**Kick-off: edge-grip hand for 300 mm wafers, with shipping guard**

Our robot customers need a hand that lifts silicon wafers by the edge in air, and that arrives undamaged. We build 300 a year. Factory cost should stay under €2,500.

**Wafer and carrier**
- SEMI M1 wafers, 300 mm, 128 g, up to 80 °C. Touch only the outer 1 mm; no static charge. Room air 15 to 40 °C, ISO class 3.
- Carrier slots at 10 mm pitch, shelf tips 250 mm apart. Wafers lie 1 to 4 mm short of their gripped position and are lifted up to 5 mm in the slot. Keep 1 mm clear of the neighbours.
- Centre each wafer within 0.1 mm.
- Grip or release in 0.3 s, 250 wafers an hour.
- Hold the wafer without air, through a 2 g emergency stop in its plane, with no more than 12 N.
- Report open, wafer missed, wafer present, and which slots are filled.

**Robot**
- Wafer centre 270 mm from the wrist axis.
- Arm face: hollow 18 mm pilot. On a 54 mm circle: four M4 at ±80° and ±116°, a 4 mm dowel at 30°, two air ports at ±150°.
- Clean air at 0.4 MPa, switched in the arm; 24 V through a six-pin M8 connector.
- Hand alone: 1.2 kg at most. Tips sag under 0.5 mm with a wafer. Tilt adjustable by 1.5 mm either way at the tips, without opening the arm joint.

**Shipping**
- Packed hand: within 520 x 210 x 50 mm and 4 kg, safe at 15 g.
- The fitter bolts the hand to the arm with the guard still on.

**Our shop**
We are a small precision machining and sheet-metal firm with a clean assembly room. There is no budget for moulds or press tools, and our mills have three axes.

## Design

Positions are in mm: x forward from the wrist axis, z up from the arm face.

**1. What the wafer and its neighbours allow**
- A 128 g wafer pulls 1.26 N per g. The moving part of the gripper, about 45 g, adds 0.44 N. A 2 g stop along the reach therefore needs 3.4 N of grip after friction.
- The gap between wafers is 10 - 0.775 = 9.2 mm.

**2. The moving side stays at the wrist**
- Moving fingers at the tips would need a linkage that rubs under the wafer, or a drive there. Even a 10 mm bore cylinder is 13.4 mm high and can't enter a 9.2 mm gap.
- So two fixed fingers stand at the tips, and a pusher at the wrist presses the wafer against them with two rollers at y ±60.
- The pusher opens 8 mm: 6 mm to press the wafer home, and 2 mm beyond, which shows that a wafer was missed.
- The wafer rests on four ramps of 3°, so only its edge touches. Its underside lies 1.25 mm above the blade.
- Fingers, supports and rollers are static-dissipative PEEK. The supports' screws lead charge to the base plate.

**3. A spring grips, air releases**
- Air closing would be simpler to set, but drops the wafer when the air fails.
- The spring has 0.71 N/mm. Pressed 13.5 mm at the wafer, it gives 9.6 N. Seals and guides may take 4 N (estimate, to be tested), which leaves 5.6 N.
- Sideways, fingers at 27° and rollers at 22° resist 5.6 x (tan 27° + tan 22°) = 5.1 N, against 2.5 N at 2 g.
- Opening needs 13.9 + 4 = 17.9 N. Bore 10 with a 5 mm rod gives 58.9 mm² x 0.4 MPa = 23.6 N. Bore 8 with a 4 mm rod would give 15 N and fail.
- Two 4 mm pins in dry PEEK bushes guide the yoke; the rod only pushes and pulls. The bushes have 0.15 mm of play in their block and are bonded with the pins in place, so hole spacing needs no special accuracy.

**4. A ceramic blade**
- Alumina, 2.5 mm thick, should sag about 0.3 mm with a wafer (estimate). Aluminium of the same shape has a fifth of the stiffness and would sag over 1 mm.
- At 15 g the blade's own weight makes about 3 N·m at the clamp. The holes leave 58 mm of the width there: 3,000 / (58 x 2.5² / 6) = 50 MPa. The holes' edges can triple this to 150 MPa, half of alumina's 300 MPa or so; whip comes on top, so the packed blade must be shock-tested.
- A blank pressed to shape needs a press tool. We grind ours from a fired plate, so shrinkage sets no size either.
- No screw touches the ceramic: the four M3 clamp screws pass through 4 mm holes, and a 0.5 mm PEEK cushion lies under the clamp plate. Bonded steel inserts take the finger screws.

**5. Levelling without opening the arm joint**
- Shims at the arm face would break the air joint at each trial. Instead a flange bolts flat to the arm, and the base plate stands 0.5 mm above it on three M6 x 0.5 jacks.
- A tenth of a turn of the rear jack is 0.05 mm. The lever is (416 - 14.5) / 43.5 = 9.2, so the tips move 0.46 mm.
- The air nipples stand on the flange and pass through 9 mm holes in the base plate. No air crosses the levelled joint.
- The flange is 17-4PH. A jack under 1 kN presses on a 3.2 mm flat with 124 MPa, an eighth of its yield of about 1,000 MPa, which won't dent it.

**6. A light wrist, open from above**
- The base plate is 6061, 8 mm thick, and carries blade, gripper and guard. In steel it alone would add about 0.6 kg and break the 1.2 kg limit.
- A milled housing covers the mechanism. Its lid is split at x 39, so the rear half comes off with the guard in place and bares the arm's four screws.

**7. Seeing wafers**
- A pulsed light beam crosses the fork at x 412, led by fibres in ground grooves. It finds filled slots as the robot moves the tips past the carrier.
- A reflective sensor sees the held wafer. Two cylinder switches report open and overtravel.

**8. A guard that stands clear of the blade**
- A foam-lined case with 10 mm foam and 2 mm walls would be 33 + 24 = 57 mm high, over the limit, and would hide the arm screws.
- Instead two C-shaped steel rails are screwed to the base plate's sides. A channel lies on them, and a bracket closes the front. Foam stands nominally 3 mm or more off the blade and only catches its whip.
- The sheet is 1.5 mm. With 2 mm the pack would gain about 0.8 kg and pass 4 kg.

**Making, at 300 a year without moulds or press tools**
- Base plate, housing, guide block, yoke: milled aluminium, anodised. Inside corners suit normal cutters; the housing's sloping facets are cut on an angle plate.
- Flange, push rod, roller pins: turned 17-4PH. Tip inserts: turned 303.
- Fingers and supports: milled PEEK. Rollers and bushes: turned PEEK.
- Covers, clamp plate, stop plate, shims: laser-cut flat sheet.
- Guard, rails, bracket: laser-cut and folded DC01, zinc-plated.
- Fibre lids and cushion: laser-cut PEEK film.
- Foam pads: die-cut with a simple knife.
- Grip spring: coiled stainless wire. Labels: laser-cut polyester film.
- Two circuit boards: FR4, surface-mounted.

**Bought**
Cylinder and switches, fittings, optical modules and heads, presence sensor, M8 plug, levelling screws, pins, fasteners and clinch parts. Standard units keep the cost down.

**Assembly**
1. Press the pins into the base plate, fit the jacks and screw on the flange. Add speed controllers, sensors and supports.
2. Finish the blade in a nest with inserts, fingers, optical heads and lids. Set it on its dowels, tines on a setting block, and clamp it.
3. Join cylinder, stop plate, guide block, shims, spring and rod; screw them down as one unit.
4. Fit the yoke with its pins, rollers and bushes. Run it to and fro before the bond cures.
5. Fit boards, tubes and wiring; set and test the grip.
6. Add housing and covers, then rails, guard and bracket.

**Check against the brief**

| Target | Verdict |
|---|---|
| €2,500 | Not costed, quotes and shop hours to be added up; served by the ground blade, bought cylinder, flat sheet parts and absence of moulds |
| Outer 1 mm, no static, class 3 | Ramps touch the edge only; charge and particles to be tested |
| 1 mm from neighbours | Met: 1.4 mm at the open rollers' rims, before robot error |
| Between shelf tips | Met: 164 mm at the widest part ahead of the housing |
| Centring 0.1 mm | Missed at the limits of SEMI M1: ±0.2 mm on the diameter shifts the centre by 0.1 / cos 27° = 0.11 mm against the fixed fingers; the rest to be tested. Before release the grip must centre wafers of any diameter within SEMI M1, unless the buyer exempts that tolerance; the model doesn't have this change yet and still shows the fixed fingers |
| Wafers at 80 °C, room at 15 to 40 °C | PEEK bears it. A hot wafer grows 0.05 mm, and at 40 °C the fingers stand about 0.09 mm further out; the centring change must allow for both |
| 0.3 s; 250 an hour | 8 mm at 50 mm/s takes 0.16 s; valve delay and wear to be tested |
| Hold at 2 g without air | 5.6 N against 3.4 N; friction to be tested |
| 12 N at most | Met at rest, 9.6 N; the landing is throttled and to be tested |
| Four reports | Drawn: two switches, sensor and beam; whether 2 mm of travel tells a missed wafer is to be tested |
| Wafer centre, arm face, supplies | Met: 270 mm; 18 mm pilot, the arm's pattern on 54 mm; 0.4 MPa, 24 V by six-pin M8 |
| Sag 0.5 mm | About 0.3 mm, to be measured |
| Tilt 1.5 mm | Met: 2 mm takes 2 / 9.2 = 0.22 mm of the 0.5 mm gap |
| Hand 1.2 kg | About 1 kg, to be weighed |
| Pack 520 x 210 x 50 mm, 4 kg | Size met: 457 x 186 x under 45 mm; mass put at 3.4 kg, to be weighed |
| 15 g | 3.4 kg pulls 500 N; four M4 rail screws at 2 kN hold 1,200 N by friction. The overhanging guard's lever isn't counted: to be worked out, then tested |
| Fitting with the guard on | Met: the arm screws lie at x 5 and behind, the guard starts at x 35 |

Trade-offs I accept, and one point still open:
- Friction spreads the real grip from 5.6 to 9.6 N. Shims of 0.7 N each trim it.
- On a 1 g lift the sagging wafer is expected to clear the fibre lids by only 0.5 mm. This stays open until measured with a warped wafer.
- The rollers pass 0.5 mm above the base plate's ribs.
- A lost clock or a blinded receiver reads as a wafer, the safe way round, but it stops work.
- The blade is exchanged together with its optical heads and fibres.

design.py (build123d, millimetres) builds the pieces and their assembly, and ends with product, the parts list, where each made piece names the folder of its shop programs. Its other words: bodies: what moves as one, the first standing still; joins: how the copies of a body hold; joints: a tree, each at 0 in the pose drawn; after: joints that move first; stops: copies that meet at the end of a range; springs: their two ends; order: each copy with the way it comes from, and how far; show: about six seconds of the product at work; stands: false if it is held, hung or bolted down; mounted: what a wall, door or bench holds; comes_out: pulls right out; part_of: the larger machine; carries: the load of its use; yearly: how many are made in a year; spec: the ratings, loads, sizes and flows of such a product; drives: what moves each axis; tools: tool points with their payload; harnesses: wires and cables with their ends, holds and runs, cut to length. Part 1 of 3:

FILE: design.py
"""Edge-grip hand of a robot for 300 mm wafers, in its shipping guard.

The origin is the wrist axis on the flange face; x points to the blade tips. Left is +y.
"""
from math import atan2, cos, degrees, radians, sin, sqrt, tan

from build123d import *


# ---- Screws, by thread size
CLEAR = {1.6: 1.8, 2: 2.2, 2.5: 2.9, 3: 3.4, 4: 4.5}
PITCH = {1.6: 0.35, 2: 0.4, 2.5: 0.45, 3: 0.5, 4: 0.7, 5: 0.8, 6: 1, 8: 1}  # M8 is fine
CAP_HEAD = {2: (3.8, 1.5), 2.5: (4.5, 2), 3: (5.5, 2.5), 4: (7, 3), 6: (10, 5)}  # ISO 4762: head, key
FLAT_HEAD = {1.6: (3, 1.6), 2: (4.5, 1.3), 2.5: (4.7, 2.9), 3: (6.7, 2)}  # head and recess: M1.6 and M2.5 are ISO 7046, M2 and M3 ISO 10642
SINK_D = {1.6: 3.6, 2: 4.5, 2.5: 5.5, 3: 6.7}  # where a head's cone meets the plane of its top: ISO 15065 for ISO 7046
SET_SOCKET = {2: (0.9, 1.2), 6: (3, 2.5)}  # ISO 4026: key, depth
COUNTERBORE = {3: (6, 3.2)}  # diameter, depth
CLINCH = {4: (7.9, 2, 5.4), 6: (11, 4, 8.7)}  # body, height, hole
CLINCH_SHANK = 0.9
RIB = 0.04  # how far the ribs of a pressed-in part stand out
DOWEL_FIT = 0.02  # reamed under for a press fit, over for a slip fit
BOND = 0.05  # play of a bonded seat
LEAD_IN, SMALL_LEAD_IN = 0.5, 0.3  # chamfers where pieces go together
RELIEF_D, RELIEF_W = 2.2, 1.1  # behind a turned M3 thread
LOCK_WASHER_D, LOCK_WASHER_BORE, LOCK_WASHER_T = {4: 7, 6: 9.9}, {4: 4.1, 6: 6.1}, {4: 1.2, 6: 1.6}  # DIN 7980
WASHER_D, WASHER_BORE, WASHER_T = 9, 4.3, 0.8  # ISO 7089 M4

# ---- Wafer: SEMI M1, 300 mm
WAFER_R, WAFER_T = 150, 0.775
WAFER_X = 270  # its centre when gripped
PICK_SHORT = 4  # a wafer is picked up 1 to 4 short of the fingers, and its neighbours in the carrier stay there
STACK_X = WAFER_X - PICK_SHORT

# ---- Wrist flange: the arm's bolts clamp it alone, flat on the arm
FLANGE_D, FLANGE_T = 64, 4
SPIGOT_D, SPIGOT_TOP, SPIGOT_PLAY = 24, 12.3, 0.03
PILOT_D, PILOT_DEPTH = 18, 8.5  # H7, for the arm's hollow shaft
FLANGE_PCD = 54
ARM_BOLT_ANGLES, ARM_BOLT_WAY_D = (80, 116, 244, 280), 8  # the arm's four M4 drop through the base plate, beside the switches' cables
ARM_DOWEL_ANGLE, ARM_DOWEL_D, FLANGE_DOWEL_ANGLE, FLANGE_DOWEL_SUNK = 30, 4, 330, 0.7
PORT_ANGLE, PORT_THREAD, PORT_D = 150, 5, 2.5
ORING_BORE, ORING_CORD, ORING_SEAT_D, ORING_SEAT_DEPTH = 6, 1, 7.9, 0.75  # in the arm face; the seat's wall keeps the ring in, and the arm squeezes it by a quarter
VENT_D, VENT_Y = 2.5, 7
PLUG_THREAD = 8  # M8 x 1, IEC 61076-2-104

# ---- Levelling: the base plate stands on three jacks on the flange, and a screw beside each draws it down and locks it
# A tenth of a turn of the rear jack moves the tips 0.5; 2 either way takes 0.16 of the gap and 0.01 of the spigot's play.
LEVEL_ANGLES, LEVEL_PCD, FLANGE_SCREW_PCD, LEVEL_GAP = (60, 180, 300), 58, 36, 0.5
LEVEL_SCREW, LEVEL_PITCH, LEVEL_SCREW_L = 6, 0.5, 8
LEVEL_BALL_D, LEVEL_FLAT_D, LEVEL_BALL_PROUD = 4, 3.2, 0.6  # the flat of its ball swivels, and so lies square on the flange
SPIGOT_LAND, SPIGOT_RELIEF_D = 2.5, 25  # the base plate is centred over so short a length that it can tilt
CONE_WASHER_D, CONE_WASHER_BORE, CONE_WASHER_T, SPOT_FACE_D = 7, 3.2, 0.6, 7.5  # DIN 6796 M3
BASE_Z = FLANGE_T + LEVEL_GAP

# ---- Wrist housing and cover
WRIST_R = 35
COVER_SPREAD, FLARE, WING_RAKE = 7, 28, 16  # degrees
WING_X, WING_Y = 24.5, 77
HUMP_Y = 54  # half width of the raised middle
FRONT_X = 94
BASE_T = 8
DECK = BASE_Z + BASE_T
WING_TOP, HOUSING_TOP = 25.5, 31
FACET_SLOPE, FACET_LAND = 11, 0.3
WALL, ROOF, RIM = 3, 2, 3.5
OUTER_R = 1.5
INNER_R = 5.5  # inside corners of the outline, for a cutter of 10
POCKET_R = 3.5
COVER_SCREW = 2.5
COVER_T, COVER_SCREW_L = 2, 6
COVER_SEAM_X, COVER_SEAM = 39, 0.2  # behind this seam the cover slides out from under the guard, and bares the arm's bolts
COVER_BOSS_R, HOUSING_BOSS_R = 3, 4
COVER_THREAD_L, HOUSING_THREAD_L = 4.7, 7
HOUSING_DOWEL_D, HOUSING_DOWEL_L, HOUSING_DOWEL_PROUD, HOUSING_DOWEL_DEPTH, HOUSING_DOWEL_PLAY = 3, 8, 3, 5, 0.1


def both_sides(*spots):
    return [(x, side * y) for x, y in spots for side in (1, -1)]


def on_flange(*angles, pcd=FLANGE_PCD):
    return [(pcd / 2 * cos(radians(a)), pcd / 2 * sin(radians(a))) for a in angles]


def from_wafer(radius, y):
    """How far along x a point at y lies from the wafer's centre, on a circle about it."""
    return sqrt(radius**2 - y**2)


WRIST_COVER_SCREWS = both_sides((0, 32))
FRONT_COVER_SCREWS = both_sides((46, 37.5), (90.5, 43))
COVER_SCREWS = WRIST_COVER_SCREWS + FRONT_COVER_SCREWS
LEVEL_SCREWS, FLANGE_SCREWS = on_flange(*LEVEL_ANGLES, pcd=LEVEL_PCD), on_flange(*LEVEL_ANGLES, pcd=FLANGE_SCREW_PCD)
HOUSING_SCREWS = both_sides((28, 72.5), (89.5, 72.5))
HOUSING_DOWELS = both_sides((62, 73.5))
PORTS = on_flange(PORT_ANGLE, -PORT_ANGLE)  # air on the left opens the grip; the cylinder breathes through the right

# ---- Base plate
SEAT = 9  # level of the blade's seat and of the pockets' floors
TONGUE_GAP = 3  # from the edges of the wafers in the carrier
LAND_X0, LAND_RUN, LAND_X1, LAND_Y = 37, 5, 130, 82  # the guard's rails are screwed to a land along each side
SEAT_Y = 68.5  # beyond this the lands run on as ribs, wide enough to close round the holes for the rails
LEDGE_Y, LEDGE_Z = 72.5, 11.5  # the ribs are rebated under the rollers
BAY_X0, BAY_X1, BAY_Y0, BAY_Y1 = 29, 88.5, 21, 69
CHANNEL_W = 3.5
LAND_Z = BASE_Z + BASE_T / 2
RAIL_SCREW_XS, RAIL_SCREW_L, RAIL_THREAD_L = (47, 124), 10, 7.7
PIN_XS, PIN_D, PIN_L = (57, 113), 4, 6  # these pins carry a rail while its screws are out
PIN_SHANK_D, PIN_POINT, PIN_HOLE_D, PIN_HOLE_DEPTH = 4.5, 0.6, 4.2, 5
DOWEL_D, DOWEL_L, DOWEL_PROUD, DOWEL_HOLE_DEPTH = 3, 6, 2.2, 3  # for flange, blade, cylinder and guide block
DIAMOND_LAND, DIAMOND_WAIST, DIAMOND_UNDER = 0.6, 2.2, 0.005  # the cylinder's rear pin is relieved toward its dowel, and takes up the error of their pitch

# ---- Boards and optics
BOARD_L, BOARD_W, BOARD_T, BOARD_R = 44, 29, 1.6, 2.5
BOARD_X, BOARD_Y = 52, 53.5
BOARD_HOLES, BOARD_HOLE_D, BOARD_BOSS_R = ((-18, 4), (18, 4)), 2.7, 3  # y counts outward
INTERFACE_SOCKETS = {"J1": -15, "J2": -4.6, "J3": 5, "J4": 14}  # along the edge that faces the cylinder
AMPLIFIER_SOCKETS = {"J2": INTERFACE_SOCKETS["J2"], "J1": INTERFACE_SOCKETS["J3"], "J3": INTERFACE_SOCKETS["J4"]}  # like sockets face each other
INTERFACE_LAMPS, AMPLIFIER_LAMPS, TRIMMER_X, LAMP_Y = (-6, 0, 6), (-6, 0), 9.5, 8  # one row on each board
LIGHT_PIPES = [(BOARD_X + x, side * (BOARD_Y + LAMP_Y)) for side, row in ((-1, INTERFACE_LAMPS), (1, AMPLIFIER_LAMPS)) for x in row]
LIGHT_PIPE_D, LIGHT_PIPE_L, LIGHT_PIPE_HEAD_D, LIGHT_PIPE_HEAD_T, LIGHT_PIPE_STEM_D = 3, 9.5, 3.8, 0.5, 2.8
TRIMMER_HOLE, TRIMMER_HOLE_D = (BOARD_X + TRIMMER_X, BOARD_Y + LAMP_Y), 3.5
OPTIC_X, OPTIC_L, OPTIC_W, OPTIC_H, OPTIC_HOLE_Y = 81, 10, 13, 4.5, 4.5
SENSOR_X, SENSOR_Y, SENSOR_L, SENSOR_W, SENSOR_H = 102, -51.5, 33, 7, 2.2
SENSOR_HOLES, SENSOR_EYE, SENSOR_WINDOW, WINDOW_SUNK = (3, 9), 30.5, (2, 4.5), 0.2
OPTIC_R = 1

# ---- Blade
BLADE_T, BLADE_CHAMFER = 2.5, 0.3
BLADE_TOP = SEAT + BLADE_T
TIP_T, TAPER_X0, TAPER_X1 = 1.2, 310, 393  # the tines thin from below toward the tips, which leaves the fingers their height
ROOT_X, ROOT_Y, TIP_X, TIP_R = FRONT_X + 1, 40, 416, 3
TINE_IN, TINE_OUT = 55, 75
FORK_ANGLE, FORK_X, CROTCH_X, CROTCH_Y, CROTCH_R, FLANK_R = 25, 142, 195, 16, 15, 60
BLADE_SCREW_HOLE_D = 4  # no screw touches the ceramic
CLAMP_X, CLAMP_L, CLAMP_T, CLAMP_R, CUSHION_T, CLAMP_PITCH = 103, 15, 2.5, 2, 0.5, 23  # its screws lie clear behind the yoke at rest
CLAMP_YS = [(k - 1.5) * CLAMP_PITCH for k in range(4)]
BLADE_DOWELS, BLADE_DOWEL_PLAY = both_sides((CLAMP_X, 21)), 0.04
FIBRE_D, FIBRE_ROOT_Y, FIBRE_TIP_Y, FIBRE_TURN_X, FIBRE_R = 0.5, 29, 58.5, 165, 60
LID_X, LID_W, LID_T = CLAMP_X + CLAMP_L / 2 + 0.5, 6, 0.1  # an adhesive film over the groove, which peels off
CHANNEL_YS = (FIBRE_ROOT_Y, -FIBRE_ROOT_Y, SENSOR_Y)  # through the base plate's front wall
FIBRE_TACKS, FIBRE_STEP = (40, 114, 190), 12  # along the fibre from its module; between them it is led along the groove in such steps
BEAM_X, BEAM_W, MAP_HEAD_L, MAP_HEAD_W, MAP_HEAD_H, MAP_LENS_D = 412, 2, 8, 2, 1.2, 0.8
GROOVE_W, GROOVE_DEPTH = MAP_HEAD_W + BOND, 0.65  # its ground walls and floor aim the mapping head
FIBRE_Z, BEAM_Z = BLADE_TOP - GROOVE_DEPTH / 2, BLADE_TOP - GROOVE_DEPTH + MAP_HEAD_H / 2
MAP_HEAD_X = BEAM_X + BEAM_W / 2 - MAP_HEAD_L
FIBRE_RISE_L = 8  # from the lid's end the fibre rises to its head, potted in the head's adhesive

# ---- Fingers and supports: four ramps that rise outward, so that the wafer lies on its edge alone
RAMP_SLOPE = 3  # degrees
WAFER_Z = BLADE_TOP + 1.25  # sag takes 0.33 of this at rest and 0.66 on a lift of 1 g, the lids 0.1; the rest is for bow and warp
FINGER_ANGLE, SUPPORT_ANGLE = 27, 163  # where the left ones touch, about the wafer's centre
FINGER_W, FINGER_H, FINGER_RAMP, FINGER_R = 13, 2.25, 6, 1
FINGER_WALL = 82  # degrees from the ramp: it leans over the wafer's edge and holds it down
FINGER_SCREW, FINGER_SCREW_L, FINGER_SCREW_SUNK = 1.6, 3, 0.05
FINGER_HOLES = ((-4.5, -10), (-9, -4.5))  # from the left tip's outer corner
FINGER_SCREWS = both_sides(*[(TIP_X + x, TINE_OUT + y) for x, y in FINGER_HOLES])
INSERT_D, INSERT_HEAD_D, INSERT_RIM, INSERT_PROUD = 3.2, 3.9, 0.2, 0.5  # what stands proud locates the finger
INSERT_HOLE_D, INSERT_SINK_D, INSERT_SEAT_DEPTH = INSERT_D + BOND, INSERT_HEAD_D + 2 * INSERT_RIM, INSERT_PROUD + BOND
SUPPORT_X, SUPPORT_L, SUPPORT_W, SUPPORT_H, SUPPORT_HOLES = 96, 33.5, 6, 4.1, (4, 15)
SUPPORT_FOOT_L, SUPPORT_FOOT_H = 19, 3.6  # lower, so that the yoke passes over its screws
SUPPORT_Y = 44
FINGER_AT, SUPPORT_AT = (TIP_X, TINE_OUT, BLADE_TOP), (SUPPORT_X, SUPPORT_Y, SEAT)

# ---- Gripper
STROKE, OVERTRAVEL = 8, 2  # back from the stop screws: to open; to where a wafer stops it
CYL_X, CYL_L, CYL_W, CYL_H, CYL_CHAMFER = 13, 42, 32, 13.4, 0.5
CYL_ROD_D, CYL_ROD_L, CYL_ROD_PLAY, CYL_ROD_TAP_L, CYL_ROD_FLATS, CYL_GAP = 5, 32, 0.04, 6, 4.5, 2.5
CYL_SCREWS, CYL_DOWELS = both_sides((37.5, 6.5)), ((6, 10), (28, -10))  # from its rear face
CYL_PORTS, CYL_PORT_DEPTH = ((32, 1), (8, -1)), 4  # with their side
PLATE_T, PLATE_W, PLATE_H, PLATE_R = 2.5, 31, 10, 1.5  # the stop plate, clamped between the two rods
AXIS_Z = DECK + CYL_H / 2
CYL_ROD_X = CYL_X + CYL_L + CYL_GAP + STROKE
PLATE_X = CYL_ROD_X + PLATE_T
SWITCH_L, SWITCH_W, SWITCH_H, SWITCH_Y, SWITCH_LIP, SWITCH_SCREW = 22, 4, 2.8, 12.5, 0.6, 19.5
SWITCH_X, SWITCH_PLAY, SWITCH_MOUTH, SWITCH_SCREW_L = 11, 0.1, 3, 3
SWITCHES = ((SWITCH_X, -SWITCH_Y), (SWITCH_X + STROKE, SWITCH_Y))  # open, overtravel
SWITCH_Z = DECK + CYL_H - SWITCH_LIP - SWITCH_H
ROD_D, ROD_L, ROD_THREAD_L, ROD_TAP_L = 6, 39, PLATE_T + 5, 7
PLUNGER_D, PLUNGER_L, PLUNGER_FLATS, PLUNGER_FLATS_L = 8.4, 13.5, 7, 4  # the rod's thick end, which shuts the spring in
SPRING_PILOT_D, SPRING_PILOT_L = 6.8, 2
GUIDE_L, GUIDE_W, GUIDE_H, GUIDE_PLAY = 16, 44, 13, 0.2
GUIDE_X = FRONT_X - GUIDE_L
GUIDE_BOSS_L, GUIDE_BOSS_W, WELL_D, WELL_DEPTH, ROD_HOLE_D = 9, 12, 9, 23.5, 6.5  # the spring's well runs back into a boss
GUIDE_PIN_D, GUIDE_PIN_L, GUIDE_PIN_Y, GUIDE_PIN_PLAY = 4, 35, 17.5, 0.03
BUSH_D, BUSH_FLANGE_D, BUSH_FLANGE_T, BUSH_NOSE = 6, 7.5, 1, 0.8
BUSH_FLOAT = 0.15  # play of its bonded seat, which takes up the errors of both pitches
SPRING_D, SPRING_WIRE, SPRING_COILS, SPRING_FREE = 8.5, 0.8, 11, 32.5
SHIM_D, SHIM_T, SHIMS = 8.8, 1, 2  # none to three under the spring set the grip, by 0.7 N each
YOKE_X = PLATE_X + ROD_L  # the rod's end
WELL_X = FRONT_X - WELL_DEPTH
SPRING_X0, SPRING_X1 = WELL_X + SHIMS * SHIM_T, YOKE_X - PLUNGER_L
STOP_Y, STOP_L, STOP_HEAD, STOP_FLATS, STOP_NUT_T = 12, 16, 2, 5.5, 2.4
HUB_L, HUB_W, HUB_H = 6, GUIDE_W, 7.4
YOKE_HOLE_D = 3.6  # the rod's flat end finds its own place before the screw is tightened
ARM_W, ARM_H, ARM_END_R = 4, 5.5, 3
YOKE_Z = AXIS_Z - HUB_H / 2
# The rollers reach 8 beyond the arms' ends, so the yoke stays clear of the carrier's other wafers at any lift, even at an empty slot.
ROLLER_R, ROLLER_H, ROLLER_VEE, ROLLER_BORE, ROLLER_Y = 11, 3.4, 10, 5, 60  # radius at the waist
ROLLER_PLAY, ROLLER_END_PLAY = 0.05, 0.1
ROLLER_X = WAFER_X - from_wafer(WAFER_R + ROLLER_R, ROLLER_Y) + OVERTRAVEL
ROLLER_Z = YOKE_Z - ROLLER_END_PLAY - ROLLER_H
YOKE_EYES = both_sides((ROLLER_X - YOKE_X, ROLLER_Y))
AXLE_L, AXLE_HEAD_D, AXLE_HEAD_T, AXLE_SLOT = ROLLER_H + ROLLER_END_PLAY, 7, 1.5, 0.8
CYL_TOP = DECK + CYL_H

# ---- Air fittings
TUBE_D, TUBE_PLAY, TUBE_INSERT = 4, 0.1, 11
NIPPLE_FLATS, NIPPLE_H, NIPPLE_STUD_L, NIPPLE_TAP_L = 7, DECK - FLANGE_T, 3, 4.5
NIPPLE_WAY_D = 9  # it stands on the flange, clear of the base plate, so no air crosses the joint that is levelled
THROTTLE_D, THROTTLE_BODY_H, THROTTLE_STUD_L, THROTTLE_BORE = 8.2, 11.5, 3.5, 2
THROTTLE_HEXAGON, THROTTLE_NUT = (7, 2.5), (5, 1.5)  # across flats, height
THROTTLE_REACH, THROTTLE_TURN, THROTTLE_COLLAR_D, THROTTLE_COLLAR_L = 15.5, 15, 6, 2
NEEDLE_D, NEEDLE_TOP, NEEDLE_SLOT = 3, 17.5, 0.6
BANJO_D, BANJO_BODY_H, BANJO_STUD_L, BANJO_HEXAGON = 6, 6.5, 3, (5, 2)
BANJO_H, BANJO_REACH, BANJO_BORE, BARB_BORE = 4, 3.5, 1.5, 1.2

# ---- Wiring
PLUG_THREAD_L, PLUG_BACK, PLUG_HEXAGON = 11, 5.5, (10, 3)
PLUG_CUP_D, PLUG_CUP_DEPTH, PLUG_PIN_D, PLUG_PIN_L, PLUG_PIN_R = 6, 7, 0.6, 5, 1.7
PLUG_PINS = [(PLUG_PIN_R * cos(radians(72 * k)), PLUG_PIN_R * sin(radians(72 * k))) for k in range(5)] + [(0, 0)]
CABLE_D, CLIP_T, CLIP_W, CLIP_BASE, CLIP_REACH = 2.4, 0.7, 5, 7, 5
CLIP_LOOP_D, CLIP_GRIP = 3.7, 0.02
COAX_D = 0.8
CLIP_Z = CLIP_T + CABLE_D / 2  # of the bundle over a clip's foot
CABLE_CLAMP_X, CABLE_CLAMP_Y = 19, 32
SWITCH_LOOP = ((0, 14, CYL_TOP - 1), (-5, 22, CYL_TOP - 3), (2, 30, DECK + 4))  # over the tube and round the arm's bolt
WIRE_CLIPS = ((24, 0, 0), (51, 0, 90))  # on the cylinder: x, y, heading

# ---- What is screwed to the base plate
CYLINDER_SCREWS = [(CYL_X + x, y) for x, y in CYL_SCREWS]
GUIDE_SCREWS, GUIDE_DOWELS = both_sides((GUIDE_X + 9, 7.5)), both_sides((GUIDE_X + 4, 12.5))
DIAMOND_PIN, CYLINDER_DOWEL = [(CYL_X + x, y) for x, y in CYL_DOWELS]
DIAMOND_TURN = degrees(atan2(CYLINDER_DOWEL[1] - DIAMOND_PIN[1], CYLINDER_DOWEL[0] - DIAMOND_PIN[0]))
GRIPPER_DOWELS = [DIAMOND_PIN, CYLINDER_DOWEL, *GUIDE_DOWELS]
SUPPORT_SCREWS = both_sides(*[(SUPPORT_X + x, SUPPORT_Y) for x in SUPPORT_HOLES])
CLAMP_SCREWS = [(CLAMP_X, y) for y in CLAMP_YS]
BOARD_SCREWS = both_sides(*[(BOARD_X + x, BOARD_Y + y) for x, y in BOARD_HOLES])
OPTIC_SCREWS = both_sides(*[(OPTIC_X, FIBRE_ROOT_Y + y) for y in (-OPTIC_HOLE_Y, OPTIC_HOLE_Y)])
SENSOR_SCREWS = [(SENSOR_X + x, SENSOR_Y) for x in SENSOR_HOLES]
CABLE_SCREWS = both_sides((CABLE_CLAMP_X, CABLE_CLAMP_Y + CLIP_REACH))
BASE_THREADS = {  # all tapped through
    2: OPTIC_SCREWS + SENSOR_SCREWS + SUPPORT_SCREWS,
    2.5: BOARD_SCREWS + CABLE_SCREWS,
    3: CYLINDER_SCREWS + GUIDE_SCREWS + CLAMP_SCREWS,
}

# ---- Shipping guard
SHEET = 1.5
BEND_R, NOTCH_R = 2, 0.8
CORNER_R = 3  # of the flanges' free corners
GUARD_X0, GUARD_W = 35, 180
GUARD_X1, GUARD_TOP, GUARD_SKIRT = 400, 36.5, 20
GUARD_SCREW_XS, GUARD_SCREW_Y = (54, 215.5), 58.5
GUARD_SCREWS = both_sides(*[(x, GUARD_SCREW_Y) for x in GUARD_SCREW_XS])
GUARD_SLOT_W, GUARD_SLOT_TRAVEL = 7, 8
BRACKET_X0, BRACKET_X1, BRACKET_W = 350, 422, 186
BRACKET_NOTCH, BRACKET_END_W = 6, 168
BRACKET_TOP = GUARD_TOP + SHEET
BRACKET_SKIRT = 37
BRACKET_SCREWS = both_sides((362, 41.5))
BRACKET_SLOT_W, BRACKET_SLOT_TRAVEL = 5.5, 16
LARGE_LABEL, LARGE_LABEL_X = (63.5, 152.4, 8), 289  # length, width, corner
SMALL_LABEL, SMALL_LABEL_X = (29, 101.6, 8), 399
LABEL_T = 0.2
RAIL_X0, RAIL_TOP_Y, RAIL_FOOT_Y = 37, 49, 3  # its rear end and its flanges' edges
BRACKET_HOME = 1  # pushed on so far, the bracket meets the rails, 3.5 short of the blade
RAIL_X1 = BRACKET_X1 - SHEET - BRACKET_HOME
RAIL_Y = LAND_Y + SHEET  # outside of the web
RAIL_H = GUARD_TOP - SHEET
PAD_X, PAD_L, PAD_EDGE_Y, PAD_R = 315, 174, 49.5, 1  # foam lines the rails' flanges over and under the tines, clear of them
PAD_W, TOP_PAD_T, FOOT_PAD_T = 26, 10, 3
FOAM_W, FOAM_H, FOAM_T, FOAM_GAP = 152, 18, 8, 3  # each of two layers; it stands clear of the tips, and only catches their whip
FOAM_SLOT_Y, FOAM_SLOT_H = TINE_IN - FOAM_GAP, TIP_T + FINGER_H + 2 * FOAM_GAP
FOAM_Z = BLADE_TOP + (FINGER_H - TIP_T) / 2

ON_FLOOR = (Align.CENTER, Align.CENTER, Align.MIN)
HANGING = (Align.CENTER, Align.CENTER, Align.MAX)
FORWARD = (Align.MIN, Align.CENTER, Align.MIN)


# ======== Shared sketches and features
def corners(builder, convex):
    """The sharp corners of a sketch in the making that point outward, or inward."""
    sketch, found = builder.sketch_local, []
    for vertex in sketch.vertices():
        spot = Vector(vertex)
        ways = [edge.tangent_at(end) * (1 - 2 * end) for edge in sketch.edges() for end in (0, 1) if (edge @ end - spot).length < 1e-4]
        middle = ways[0] + ways[1]
        if middle.length > 0.02 and any(face.is_inside(spot + middle.normalized() * 0.05) for face in sketch.faces()) == convex:
            found.append(vertex)
    return found


def symmetric(*half):
    """A polygon's corners, anticlockwise, from those on the left listed rear to front."""
    return [(x, -y) for x, y in half] + list(reversed(half))


def blind_thread(size, depth):
    Hole(size / 2, depth)
    Hole((size - PITCH[size]) / 2, depth + 3 * PITCH[size])


def bore_rims(builder, diameter):
    return builder.edges().filter_by(GeomType.CIRCLE).filter_by(lambda edge: abs(2 * edge.radius - diameter) < 1e-4)


def half_section(*points):
    """The (radius, z) outline of a turned piece."""
    with BuildSketch(Plane.XZ) as section:
        Polygon(*points, align=None)
    return section.sketch


TANGENT = (-WRIST_R * sin(radians(COVER_SPREAD)), WRIST_R * cos(radians(COVER_SPREAD)))
NECK_Y = WRIST_R / cos(radians(COVER_SPREAD))  # the flare begins abreast of the wrist axis


def cover_outline():
    with BuildSketch() as outline:
        with BuildLine():
            sides = Polyline(symmetric(TANGENT, (FRONT_X, NECK_Y + FRONT_X * tan(radians(COVER_SPREAD)))))
            ThreePointArc(sides @ 1, (-WRIST_R, 0), sides @ 0)
        make_face()
    return outline.sketch


def wrist_outline(shoulders=True):
    """The round end and its flare, which meets the shoulders or runs on as the raised middle."""
    flare, rake = tan(radians(FLARE)), tan(radians(WING_RAKE))
    root_x = (WING_X - (WING_Y - NECK_Y) * rake) / (1 - flare * rake)
    if shoulders:
        flank = (root_x, NECK_Y + root_x * flare), (WING_X, WING_Y), (FRONT_X, WING_Y)
    else:
        flank = ((HUMP_Y - NECK_Y) / flare, HUMP_Y), (FRONT_X, HUMP_Y)
    with BuildSketch() as outline:
        with BuildLine():
            sides = Polyline(symmetric(TANGENT, (0, NECK_Y), *flank))
            ThreePointArc(sides @ 1, (-WRIST_R, 0), sides @ 0)
        make_face()
        fillet(corners(outline, convex=False), INNER_R)
        fillet(corners(outline, convex=True), OUTER_R)
    return outline.sketch


def fibre_line(start_x, end_x):
    """The left fibre's course through the blade."""
    turn_x = FIBRE_TURN_X + (FIBRE_TIP_Y - FIBRE_ROOT_Y) / tan(radians(FORK_ANGLE))
    with BuildLine() as course:
        FilletPolyline((start_x, FIBRE_ROOT_Y), (FIBRE_TURN_X, FIBRE_ROOT_Y), (turn_x, FIBRE_TIP_Y), (end_x, FIBRE_TIP_Y), radius=FIBRE_R)
    return course.wire()


def fibre_track(width, start_x, end_x):
    """A band along the left fibre, with square ends."""
    with BuildSketch() as band:
        with BuildLine():
            add(fibre_line(start_x - width, end_x + width))
            offset(amount=width / 2)
        make_face()
        split(bisect_by=Plane.YZ.offset(start_x))
        split(bisect_by=Plane.YZ.offset(end_x), keep=Keep.BOTTOM)
    return band.sketch


def folded_section(plane, *middle):
    """The section of a folded sheet, from the corners of its middle line."""
    with BuildSketch(plane) as section:
        with BuildLine():
            FilletPolyline(*middle, radius=BEND_R + SHEET / 2)
        trace(line_width=SHEET)
    return section.sketch


def channel_section(width, skirt):
    """A channel along x, open downward, with its top face at z = 0."""
    y, z = (width - SHEET) / 2, -SHEET / 2
    return folded_section(Plane.YZ, (-y, -skirt), (-y, z), (y, z), (y, -skirt))


def cut_sheet(length, width, radius, thickness):
    with BuildPart() as piece:
        with BuildSketch():
            RectangleRounded(length, width, radius)
        extrude(amount=thickness)
    return piece.part


def flat_ring(outside, bore, thickness):
    with BuildPart() as ring:
        Cylinder(outside / 2, thickness, align=ON_FLOOR)
        Hole(bore / 2)
    return ring.part


# ======== Wrist
def make_wrist_flange():
    with BuildPart() as flange:
        Cylinder(FLANGE_D / 2, FLANGE_T, align=ON_FLOOR)
        Cylinder((SPIGOT_D - SPIGOT_PLAY) / 2, SPIGOT_TOP, align=ON_FLOOR)
        Cylinder(PILOT_D / 2, PILOT_DEPTH, align=ON_FLOOR, mode=Mode.SUBTRACT)
        rims = flange.edges().filter_by(GeomType.CIRCLE).group_by(Axis.Z)
        chamfer(rims[0] + rims[-1], LEAD_IN)
        Hole(PLUG_THREAD / 2)
        with Locations(*both_sides((0, VENT_Y))):  # the arm's extraction draws through these
            Hole(VENT_D / 2)
        with Locations(*on_flange(*ARM_BOLT_ANGLES)):
            Hole(CLEAR[4] / 2)
        with Locations(*on_flange(ARM_DOWEL_ANGLE)):
            Hole((ARM_DOWEL_D + DOWEL_FIT) / 2)
        with Locations(*on_flange(FLANGE_DOWEL_ANGLE)):
            Hole((DOWEL_D - DOWEL_FIT) / 2)
        with Locations(*[Pos(x, y) * Rot(X=180) for x, y in PORTS]):  # seats for O-rings 6 x 1
            CounterBoreHole(PORT_THREAD / 2, ORING_SEAT_D / 2, ORING_SEAT_DEPTH)
        with Locations(*FLANGE_SCREWS):
            Hole(3 / 2)
    return flange.part


def base_outline():
    """The wrist's outline, with lands for the guard and a tongue for the blade that keeps clear of the wafer below."""
    with BuildSketch() as plan:
        add(wrist_outline())
        Polygon(*symmetric((LAND_X0, WING_Y), (LAND_X0 + LAND_RUN, LAND_Y), (LAND_X1, LAND_Y)), align=None)
        with Locations((STACK_X, 0)):
            Circle(WAFER_R + TONGUE_GAP, mode=Mode.SUBTRACT)
        fillet(corners(plan, convex=False), INNER_R)
        fillet(corners(plan, convex=True), OUTER_R)
    return plan.sketch


def seat_outline(half_width):
    """The lowered front between the ribs."""
    with BuildSketch() as seat:
        with Locations((FRONT_X, 0)):
            RectangleRounded(LAND_X1 - FRONT_X + 2 * INNER_R, 2 * half_width, INNER_R, align=(Align.MIN, Align.CENTER))
    return seat.sketch


def on_lands(xs):
    return [Pos(x, side * LAND_Y, LAND_Z - BASE_Z) * Rot(X=-90 * side) for x in xs for side in (1, -1)]


def bay_outlines():
    """A pocket each side of the spine, with two ledges for its board."""
    with BuildSketch() as bays:
        with Locations((BAY_X0, BAY_Y0)):
            Rectangle(BAY_X1 - BAY_X0, BAY_Y1 - BAY_Y0, align=Align.MIN)
        for x, y in BOARD_HOLES:
            with Locations((BOARD_X + 2 * x, BOARD_Y + y)):
                SlotCenterToCenter(2 * abs(x), 2 * BOARD_BOSS_R, mode=Mode.SUBTRACT)
        fillet(corners(bays, convex=True), POCKET_R)
        mirror(about=Plane.XZ)
    return bays.sketch


def make_base_plate():
    top, sunk = Plane.XY.offset(BASE_T), DECK - SEAT
    with BuildPart() as plate:
        extrude(base_outline(), amount=BASE_T)
        with BuildSketch(top):
            add(bay_outlines())
        extrude(amount=sunk, dir=(0, 0, -1), mode=Mode.SUBTRACT)
        # The blade's seat, and channels to it for both fibres and the sensor's cable
        with BuildSketch(top):
            add(seat_outline(SEAT_Y))
            with Locations(*[(BAY_X1 - POCKET_R, y) for y in CHANNEL_YS]):
                Rectangle(GUIDE_L, CHANNEL_W, align=(Align.MIN, Align.CENTER))
        extrude(amount=-sunk, mode=Mode.SUBTRACT)
        with BuildSketch(top):
            add(seat_outline(LEDGE_Y))
        extrude(amount=LEDGE_Z - DECK, mode=Mode.SUBTRACT)
        with Locations(top):
            CounterBoreHole(SPIGOT_D / 2, SPIGOT_RELIEF_D / 2, BASE_T - SPIGOT_LAND)
        chamfer(bore_rims(plate, SPIGOT_D).group_by(Axis.Z)[0], LEAD_IN)
        with Locations(*on_flange(FLANGE_DOWEL_ANGLE)):
            Hole((DOWEL_D + DOWEL_FIT) / 2)
        with Locations(*BLADE_DOWELS, *GRIPPER_DOWELS):
            Hole((DOWEL_D - DOWEL_FIT) / 2)
        with Locations(*HOUSING_DOWELS):
            Hole((HOUSING_DOWEL_D - DOWEL_FIT) / 2)
        for spots, diameter in ((on_flange(*ARM_BOLT_ANGLES), ARM_BOLT_WAY_D), (PORTS, NIPPLE_WAY_D), (LEVEL_SCREWS, LEVEL_SCREW)):
            with Locations(*spots):
                Hole(diameter / 2)
        with Locations(*[(x, y, BASE_T) for x, y in FLANGE_SCREWS]):
            CounterBoreHole(CLEAR[3] / 2, SPOT_FACE_D / 2, CONE_WASHER_T)
        with Locations(*[Pos(x, y) * Rot(X=180) for x, y in HOUSING_SCREWS]):
            CounterBoreHole(CLEAR[3] / 2, COUNTERBORE[3][0] / 2, COUNTERBORE[3][1])
        for size, spots in BASE_THREADS.items():
            with Locations(*spots):
                Hole(size / 2)
        with Locations(*on_lands(PIN_XS)):
            Hole(PIN_HOLE_D / 2, PIN_HOLE_DEPTH)
        with Locations(*on_lands(RAIL_SCREW_XS)):
            blind_thread(4, RAIL_THREAD_L)
    return plate.part


def room_outline():
    with BuildSketch() as room:
        add(wrist_outline())
        offset(amount=-WALL)
        with Locations(*HOUSING_SCREWS, *HOUSING_DOWELS):
            Circle(HOUSING_BOSS_R, mode=Mode.SUBTRACT)
        fillet(corners(room, convex=True), POCKET_R)
    return room.sketch


def opening_outline():
    """The service opening under the cover."""
    with BuildSketch() as opening:
        Circle(WRIST_R - RIM)
        Polygon(*symmetric((0, WRIST_R - RIM), COVER_SCREWS[-2]), align=None)
        with Locations(*COVER_SCREWS):
            Circle(COVER_BOSS_R, mode=Mode.SUBTRACT)
        fillet(corners(opening, convex=True), POCKET_R)
    return opening.sketch


def facet_plane(side):
    """The housing's facets fall away from the cover's edges."""
    return Plane(Pos(0, side * (NECK_Y + FACET_LAND), HOUSING_TOP - DECK) * Rot(Z=side * COVER_SPREAD) * Rot(X=-side * FACET_SLOPE))


def make_wrist_housing():
    height, wing = HOUSING_TOP - DECK, WING_TOP - DECK
    with BuildPart() as housing:
        extrude(wrist_outline(shoulders=False), amount=height)
        for side in (1, -1):
            split(bisect_by=facet_plane(side), keep=Keep.BOTTOM)
        extrude(wrist_outline(), amount=wing)
        extrude(room_outline(), amount=wing - ROOF, mode=Mode.SUBTRACT)
        extrude(opening_outline(), amount=height, mode=Mode.SUBTRACT)
        with Locations((GUIDE_X, 0, 0)):  # the guide block fills this gate in the front wall
            Box(GUIDE_L, GUIDE_W + 2 * GUIDE_PLAY, GUIDE_H + GUIDE_PLAY, align=FORWARD, mode=Mode.SUBTRACT)
        with Locations(*LIGHT_PIPES):
            Hole(LIGHT_PIPE_D / 2)
        with Locations(TRIMMER_HOLE):
            Hole(TRIMMER_HOLE_D / 2)
        with Locations(*[(x, y, height) for x, y in COVER_SCREWS]):
            blind_thread(COVER_SCREW, COVER_THREAD_L)
        with Locations(*[Pos(x, y) * Rot(X=180) for x, y in HOUSING_SCREWS]):
            blind_thread(3, HOUSING_THREAD_L)
        with Locations(*[Pos(x, y) * Rot(X=180) for x, y in HOUSING_DOWELS]):
            Hole((HOUSING_DOWEL_D + HOUSING_DOWEL_PLAY) / 2, HOUSING_DOWEL_DEPTH)
    return housing.part


def cover_plate(edge_x, keep, screws):
    with BuildPart() as cover:
        with BuildSketch() as plan:
            add(cover_outline())
            fillet(corners(plan, convex=True), OUTER_R)
            split(bisect_by=Plane.YZ.offset(edge_x), keep=keep)
        extrude(amount=COVER_T)
        with Locations(*[(x, y, COVER_T) for x, y in screws]):
            CounterSinkHole(CLEAR[COVER_SCREW] / 2, SINK_D[COVER_SCREW] / 2, counter_sink_angle=90)
    return cover.part


def make_wrist_cover():
    return cover_plate(COVER_SEAM_X, Keep.BOTTOM, WRIST_COVER_SCREWS)


def make_front_cover():
    return cover_plate(COVER_SEAM_X + COVER_SEAM, Keep.TOP, FRONT_COVER_SCREWS)


# ======== Blade
def blade_body(stock=0):
    """The blade without its holes. It is ground from a fired plate, so no size depends on shrinkage; the stock is lapped off both faces."""
    slope, relief = tan(radians(FORK_ANGLE)), BLADE_T - TIP_T
    outer_x, inner_x = FORK_X + (TINE_OUT - ROOT_Y) / slope, CROTCH_X + (TINE_IN - CROTCH_Y) / slope
    with BuildPart() as blade:
        with BuildSketch(Plane.XY.offset(-stock)) as plan:
            Polygon(*symmetric((ROOT_X, ROOT_Y), (FORK_X, ROOT_Y), (outer_x, TINE_OUT), (TIP_X, TINE_OUT),
                               (TIP_X, TINE_IN), (inner_x, TINE_IN), (CROTCH_X, CROTCH_Y)), align=None)
            for xs, radius in (((TIP_X,), TIP_R), ((CROTCH_X, inner_x), CROTCH_R), ((FORK_X, outer_x), FLANK_R)):
                fillet([v for v in plan.vertices() if any(abs(v.X - x) < 1e-4 for x in xs)], radius)
        extrude(amount=BLADE_T + 2 * stock)
        with BuildSketch(Plane.XZ):
            Polygon((TAPER_X0, -stock), (TIP_X, -stock), (TIP_X, relief), (TAPER_X1, relief), align=None)
        extrude(amount=TINE_OUT, both=True, mode=Mode.SUBTRACT)
        flanks = blade.faces().filter_by(lambda face: abs(face.normal_at().Z) < 1e-4 and face.center().X > ROOT_X + 1)
        chamfer(flanks.edges().filter_by(Axis.Z, reverse=True), BLADE_CHAMFER + stock)
        with BuildSketch(Plane.XY.offset(BLADE_T + stock)):
            add(fibre_track(GROOVE_W, ROOT_X, TIP_X))
            mirror(about=Plane.XZ)
        extrude(amount=GROOVE_DEPTH + stock, dir=(0, 0, -1), mode=Mode.SUBTRACT)
        with Locations((BEAM_X, 0, BLADE_T - GROOVE_DEPTH)):  # windows for the beam
            Box(BEAM_W, 2 * FIBRE_TIP_Y, BLADE_T, align=ON_FLOOR, mode=Mode.SUBTRACT)
    return blade.part


def make_blade():
    """For 300 mm carriers: every section that enters a slot is under 3.5 thick, fingers included, and narrower than the shelves' tips."""
    with BuildPart() as blade:
        add(blade_body())
        with Locations(*CLAMP_SCREWS):
            Hole(BLADE_SCREW_HOLE_D / 2)
        with Locations(*[Pos(x, y, BLADE_T - TIP_T) * Rot(X=180) for x, y in FINGER_SCREWS]):
            CounterSinkHole(INSERT_HOLE_D / 2, INSERT_SINK_D / 2, counter_sink_angle=90)
        with Locations(*BLADE_DOWELS):
            Hole((DOWEL_D + BLADE_DOWEL_PLAY) / 2)
    return blade.part


def make_left_fibre_lid():
    """Its adhesive is on the underside, so each tine has a lid of its own hand."""
    with BuildPart() as lid:
        extrude(fibre_track(LID_W, LID_X, MAP_HEAD_X - FIBRE_RISE_L), amount=LID_T, dir=(0, 0, 1))
    return lid.part


def make_right_fibre_lid():
    with BuildPart() as lid:
        mirror(make_left_fibre_lid(), about=Plane.XZ)
    return lid.part


def insert_flank():
    """(radius, z) from the head up."""
    head, body = INSERT_HEAD_D / 2, INSERT_D / 2
    return [(head, 0), (head, INSERT_RIM), (body, INSERT_RIM + head - body), (body, TIP_T + INSERT_PROUD)]


def make_tip_insert():
    with BuildPart() as insert:
        revolve(half_section((0, 0), *insert_flank(), (0, TIP_T + INSERT_PROUD)), Axis.Z)
        Hole(FINGER_SCREW / 2)
    return insert.part


def ramp_plane(angle, origin):
    """The ramp of a piece that stands at origin: it passes under the gripped wafer's edge at that angle, and its x runs up the slope."""
    return Plane(Pos(Vector(WAFER_X, 0, WAFER_Z) - origin) * Rot(Z=angle) * Pos(WAFER_R) * Rot(Y=-RAMP_SLOPE))


WALL_FOOT = WAFER_T / 2 * (1 / tan(radians(FINGER_WALL / 2)) - 1)  # up the ramp from there, for the wall to touch the wafer's round edge


def finger_outline():
    with BuildSketch() as plan:
        RectangleRounded(3 * FINGER_W, FINGER_W, TIP_R, align=Align.MAX)
        with Locations((WAFER_X - TIP_X, -TINE_OUT)):
            Rectangle(2 * (WAFER_R - FINGER_RAMP), WAFER_R, rotation=FINGER_ANGLE, mode=Mode.SUBTRACT)
        fillet(corners(plan, convex=True), FINGER_R)
    return plan.sketch


def make_left_finger():
    ramp, high = ramp_plane(FINGER_ANGLE, FINGER_AT), 2 * FINGER_H
    with BuildPart() as finger:
        extrude(finger_outline(), amount=FINGER_H)
        with BuildSketch(Plane(ramp.origin, ramp.x_dir, -ramp.y_dir)):
            Polygon((-2 * FINGER_RAMP, 0), (WALL_FOOT, 0), (WALL_FOOT - high / tan(radians(FINGER_WALL)), high), (-2 * FINGER_RAMP, high), align=None)
        extrude(amount=2 * FINGER_W, both=True, mode=Mode.SUBTRACT)
        with Locations(*[(x, y, FINGER_H) for x, y in FINGER_HOLES]):
            CounterSinkHole(CLEAR[FINGER_SCREW] / 2, SINK_D[FINGER_SCREW] / 2 + FINGER_SCREW_SUNK, counter_sink_angle=90)
        with Locations(*FINGER_HOLES):
            Hole(INSERT_HOLE_D / 2, INSERT_SEAT_DEPTH)
    return finger.part


def make_right_finger():
    with BuildPart() as finger:
        mirror(make_left_finger(), about=Plane.XZ)
    return finger.part


def support_outline():
    with BuildSketch() as plan:
        RectangleRounded(SUPPORT_L, SUPPORT_W, FINGER_R, align=(Align.MIN, Align.CENTER))
    return plan.sketch


def make_left_support():
    """It stands beside the blade's root; its screws lead the wafer's static charge into the base plate."""
    with BuildPart() as support:
        extrude(support_outline(), amount=SUPPORT_H)
        split(bisect_by=ramp_plane(SUPPORT_ANGLE, SUPPORT_AT), keep=Keep.BOTTOM)
        with Locations((0, 0, SUPPORT_FOOT_H)):
            Box(SUPPORT_FOOT_L, SUPPORT_W, SUPPORT_H, align=FORWARD, mode=Mode.SUBTRACT)
        with Locations(*[(x, 0) for x in SUPPORT_HOLES]):
            Hole(CLEAR[2] / 2)
    return support.part


def make_right_support():
    with BuildPart() as support:
        mirror(make_left_support(), about=Plane.XZ)
    return support.part


def make_clamp_cushion():
    with BuildPart() as cushion:
        add(cut_sheet(CLAMP_L, 2 * ROOT_Y, CLAMP_R, CUSHION_T))
        with Locations(*[(0, y) for y in CLAMP_YS]):
            Hole(CLEAR[3] / 2)
    return cushion.part


def make_clamp_plate():
    with BuildPart() as plate:
        add(cut_sheet(CLAMP_L, 2 * ROOT_Y, CLAMP_R, CLAMP_T))
        with Locations(*[(0, y, CLAMP_T) for y in CLAMP_YS]):
            CounterSinkHole(CLEAR[3] / 2, SINK_D[3] / 2, counter_sink_angle=90)
    return plate.part


# ======== Gripper
def stud_section(end):
    """An M3 stud with its relief, from a shoulder at z = 0 to its end."""
    core, crest, way = RELIEF_D / 2, 3 / 2, 1 if end > 0 else -1
    return half_section((0, 0), (core, 0), (core, way * RELIEF_W), (crest, way * RELIEF_W), (crest, end - way * (crest - core)), (core, end), (0, end))


def make_push_rod():
    with BuildPart() as rod:
        Cylinder(ROD_D / 2, ROD_L, align=ON_FLOOR)
        with Locations((0, 0, ROD_L)):
            Cylinder(SPRING_PILOT_D / 2, PLUNGER_L + SPRING_PILOT_L, align=HANGING)
            Cylinder(PLUNGER_D / 2, PLUNGER_L, align=HANGING)
            with GridLocations(PLUNGER_FLATS + PLUNGER_D, 0, 2, 1):  # spanner flats
                Box(PLUNGER_D, PLUNGER_D, PLUNGER_FLATS_L, align=HANGING, mode=Mode.SUBTRACT)
            blind_thread(3, ROD_TAP_L)
        revolve(stud_section(-ROD_THREAD_L), Axis.Z)
    return rod.part


def make_guide_block():
    with BuildPart() as block:
        Box(GUIDE_L, GUIDE_W, GUIDE_H, align=FORWARD)
        fillet(block.edges().filter_by(Axis.X), LEAD_IN)
        Box(GUIDE_BOSS_L, GUIDE_BOSS_W, GUIDE_H, align=(Align.MAX, Align.CENTER, Align.MIN))
        with Locations(Pos(GUIDE_L, 0, AXIS_Z - DECK) * Rot(Y=90)):
            CounterBoreHole(ROD_HOLE_D / 2, WELL_D / 2, WELL_DEPTH)
            with Locations(*both_sides((0, STOP_Y))):
                Hole(3 / 2)
            with Locations(*both_sides((0, GUIDE_PIN_Y))):
                Hole(BUSH_D / 2)
        chamfer(bore_rims(block, BUSH_D).group_by(Axis.X)[-1] + bore_rims(block, WELL_D).group_by(Axis.X)[-1], SMALL_LEAD_IN)
        with Locations(*[(x - GUIDE_X, y, GUIDE_H) for x, y in GUIDE_SCREWS]):
            CounterBoreHole(CLEAR[3] / 2, COUNTERBORE[3][0] / 2, COUNTERBORE[3][1])
        with Locations(*[(x - GUIDE_X, y) for x, y in GUIDE_DOWELS]):
            Hole((DOWEL_D + DOWEL_FIT) / 2, DOWEL_HOLE_DEPTH)
    return block.part


def make_pin_bush():
    """Both ride into the block on the yoke's pins, and so take the pins' spacing and lean; the pusher is run to and fro before the bond cures."""
    seat = (BUSH_D - BUSH_FLOAT) / 2
    with BuildPart() as bush:
        Cylinder(BUSH_FLANGE_D / 2, BUSH_FLANGE_T, align=HANGING)
        revolve(half_section((0, 0), (seat, 0), (seat, GUIDE_L - BUSH_NOSE), (seat - SMALL_LEAD_IN, GUIDE_L), (0, GUIDE_L)), Axis.Z)
        Hole((GUIDE_PIN_D + GUIDE_PIN_PLAY) / 2)
        chamfer(bore_rims(bush, GUIDE_PIN_D + GUIDE_PIN_PLAY), SMALL_LEAD_IN)
    return bush.part


def make_grip_spring():
    with BuildPart() as spring:
        Cylinder(SPRING_D / 2, SPRING_X1 - SPRING_X0, align=ON_FLOOR)
        Hole(SPRING_D / 2 - SPRING_WIRE)
    return spring.part


def make_spring_shim():
    return flat_ring(SHIM_D, ROD_HOLE_D, SHIM_T)


def make_stop_plate():
    with BuildPart() as plate:
        add(cut_sheet(PLATE_H, PLATE_W, PLATE_R, PLATE_T))
        Hole(CLEAR[3] / 2)
    return plate.part

def yoke_outline():
    x, y = YOKE_EYES[0]
    with BuildSketch() as plan:
        Polygon(*symmetric((0, HUB_W / 2), (x - ARM_W / 2, y), (x + ARM_W / 2, y), (HUB_L, HUB_W / 2)), align=None)
        with Locations(*YOKE_EYES):
            Circle(ARM_END_R)
        fillet(corners(plan, convex=False) + corners(plan, convex=True), INNER_R)
    return plan.sketch


def make_pusher_yoke():
    """Its two pins guide it and keep the rollers level; the rod only pushes and pulls."""
    with BuildPart() as yoke:
        extrude(yoke_outline(), amount=HUB_H)
        with Locations(*[(0, side * (HUB_W / 2 + ROLLER_Y), ARM_H) for side in (1, -1)]):  # the arms are thinner than the hub
            Box(2 * ROLLER_Y, 2 * ROLLER_Y, HUB_H, align=ON_FLOOR, mode=Mode.SUBTRACT)
        with Locations(Pos(HUB_L, 0, HUB_H / 2) * Rot(Y=90)):
            CounterBoreHole(YOKE_HOLE_D / 2, COUNTERBORE[3][0] / 2, COUNTERBORE[3][1])
            with Locations(*both_sides((0, GUIDE_PIN_Y))):
                Hole((GUIDE_PIN_D - DOWEL_FIT) / 2)
        with Locations(*YOKE_EYES):
            Hole(3 / 2)
    return yoke.part


def roller_flank():
    """(radius, z) from the bottom up: a shallow vee that keeps the wafer's edge from riding up."""
    waist = WAFER_Z + WAFER_T / 2 - ROLLER_Z
    return [(ROLLER_R + abs(z - waist) * tan(radians(ROLLER_VEE)), z) for z in (0, waist, ROLLER_H)]


def make_grip_roller():
    with BuildPart() as roller:
        revolve(half_section((0, 0), *roller_flank(), (0, ROLLER_H)), Axis.Z)
        Hole(ROLLER_BORE / 2)
        chamfer(bore_rims(roller, ROLLER_BORE), SMALL_LEAD_IN)
    return roller.part


def make_roller_pin():
    with BuildPart() as pin:
        Cylinder((ROLLER_BORE - ROLLER_PLAY) / 2, AXLE_L, align=HANGING)
        revolve(stud_section(ARM_H), Axis.Z)
        with Locations((0, 0, -AXLE_L - AXLE_HEAD_T)):  # a slotted head
            Cylinder(AXLE_HEAD_D / 2, AXLE_HEAD_T, align=ON_FLOOR)
            Box(2 * AXLE_HEAD_D, AXLE_SLOT, AXLE_SLOT, align=ON_FLOOR, mode=Mode.SUBTRACT)
    return pin.part


# ======== Boards
def bare_board(side):
    with BuildPart() as board:
        add(cut_sheet(BOARD_L, BOARD_W, BOARD_R, BOARD_T))
        with Locations(*[(x, side * y) for x, y in BOARD_HOLES]):
            Hole(BOARD_HOLE_D / 2)
    return board.part


def make_interface_board():
    return bare_board(-1)


def make_amplifier_board():
    return bare_board(1)


# ======== Shipping guard
def guard_slots():
    with BuildSketch() as slots:
        with Locations(*both_sides(*[(x - GUARD_X0, GUARD_SCREW_Y + GUARD_SLOT_TRAVEL / 2) for x in GUARD_SCREW_XS])):
            SlotCenterToCenter(GUARD_SLOT_TRAVEL, GUARD_SLOT_W, rotation=90)
    return slots.sketch


def make_guard():
    with BuildPart() as guard:
        extrude(channel_section(GUARD_W, GUARD_SKIRT), amount=GUARD_X1 - GUARD_X0, dir=(1, 0, 0))
        fillet(guard.edges().filter_by(Axis.Y).group_by(Axis.Z)[0], CORNER_R)
        with BuildSketch():
            add(guard_slots())
            with Locations(*[(x - GUARD_X0, y) for x, y in BRACKET_SCREWS]):  # for M4 clinch nuts
                Circle(CLINCH[4][2] / 2)
        extrude(amount=-SHEET, mode=Mode.SUBTRACT)
    return guard.part


def make_end_bracket():
    length = BRACKET_X1 - BRACKET_X0
    end = folded_section(Plane.XZ, (length - BRACKET_NOTCH, -SHEET / 2), (length - SHEET / 2, -SHEET / 2), (length - SHEET / 2, -BRACKET_SKIRT))
    with BuildPart() as bracket:
        extrude(channel_section(BRACKET_W, BRACKET_SKIRT), amount=length - BRACKET_NOTCH, dir=(1, 0, 0))
        extrude(end, amount=BRACKET_END_W / 2, both=True)
        fillet(bracket.edges().group_by(Axis.Z)[0].group_by(SortBy.LENGTH)[0], CORNER_R)
        notches = bracket.edges().filter_by(Axis.Z).group_by(Axis.Z)[-1]
        fillet(notches, NOTCH_R)
        with BuildSketch():
            with Locations(*[(x - BRACKET_X0 + BRACKET_SLOT_TRAVEL / 2, y) for x, y in BRACKET_SCREWS]):
                SlotCenterToCenter(BRACKET_SLOT_TRAVEL, BRACKET_SLOT_W)
        extrude(amount=-SHEET, mode=Mode.SUBTRACT)
    return bracket.part


def make_left_rail():
    web, foot, top = RAIL_Y - SHEET / 2, SHEET / 2, RAIL_H - SHEET / 2
    section = folded_section(Plane.YZ, (RAIL_FOOT_Y, foot), (web, foot), (web, top), (RAIL_TOP_Y, top))
    with BuildPart() as rail:
        extrude(section, amount=RAIL_X1 - RAIL_X0, dir=(1, 0, 0))
        fillet(rail.edges().filter_by(Axis.Z).filter_by_position(Axis.Y, 0, GUARD_SCREW_Y), CORNER_R)
        with Locations(*[(x - RAIL_X0, GUARD_SCREW_Y, RAIL_H) for x in GUARD_SCREW_XS]):  # for M6 clinch nuts
            Hole(CLINCH[6][2] / 2, SHEET)
        for xs, diameter in ((PIN_XS, PIN_SHANK_D), (RAIL_SCREW_XS, CLEAR[4])):  # for clinch pins and screws
            with Locations(*[Pos(x - RAIL_X0, RAIL_Y, LAND_Z) * Rot(X=-90) for x in xs]):
                Hole(diameter / 2, SHEET)
    return rail.part


def make_right_rail():
    with BuildPart() as rail:
        mirror(make_left_rail(), about=Plane.XZ)
    return rail.part


def make_top_pad():
    return cut_sheet(PAD_L, PAD_W, PAD_R, TOP_PAD_T)


def make_foot_pad():
    return cut_sheet(PAD_L, PAD_W, PAD_R, FOOT_PAD_T)


def make_tip_foam():
    with BuildPart() as foam:
        with BuildSketch() as plan:
            Rectangle(FOAM_H, FOAM_W)
            with Locations(*both_sides((0, FOAM_W / 2))):  # a slot for each tip
                Rectangle(FOAM_SLOT_H, FOAM_W - 2 * FOAM_SLOT_Y, mode=Mode.SUBTRACT)
            fillet(plan.vertices(), PAD_R)
        extrude(amount=FOAM_T)
    return foam.part


def make_large_label():
    return cut_sheet(*LARGE_LABEL, LABEL_T)


def make_small_label():
    return cut_sheet(*SMALL_LABEL, LABEL_T)


def hexagon(flats, height, z=0, mode=Mode.ADD):
    with BuildSketch(Plane.XY.offset(z)) as section:
        RegularPolygon(flats / 2, 6, major_radius=False)
    extrude(section.sketch, amount=height, mode=mode)
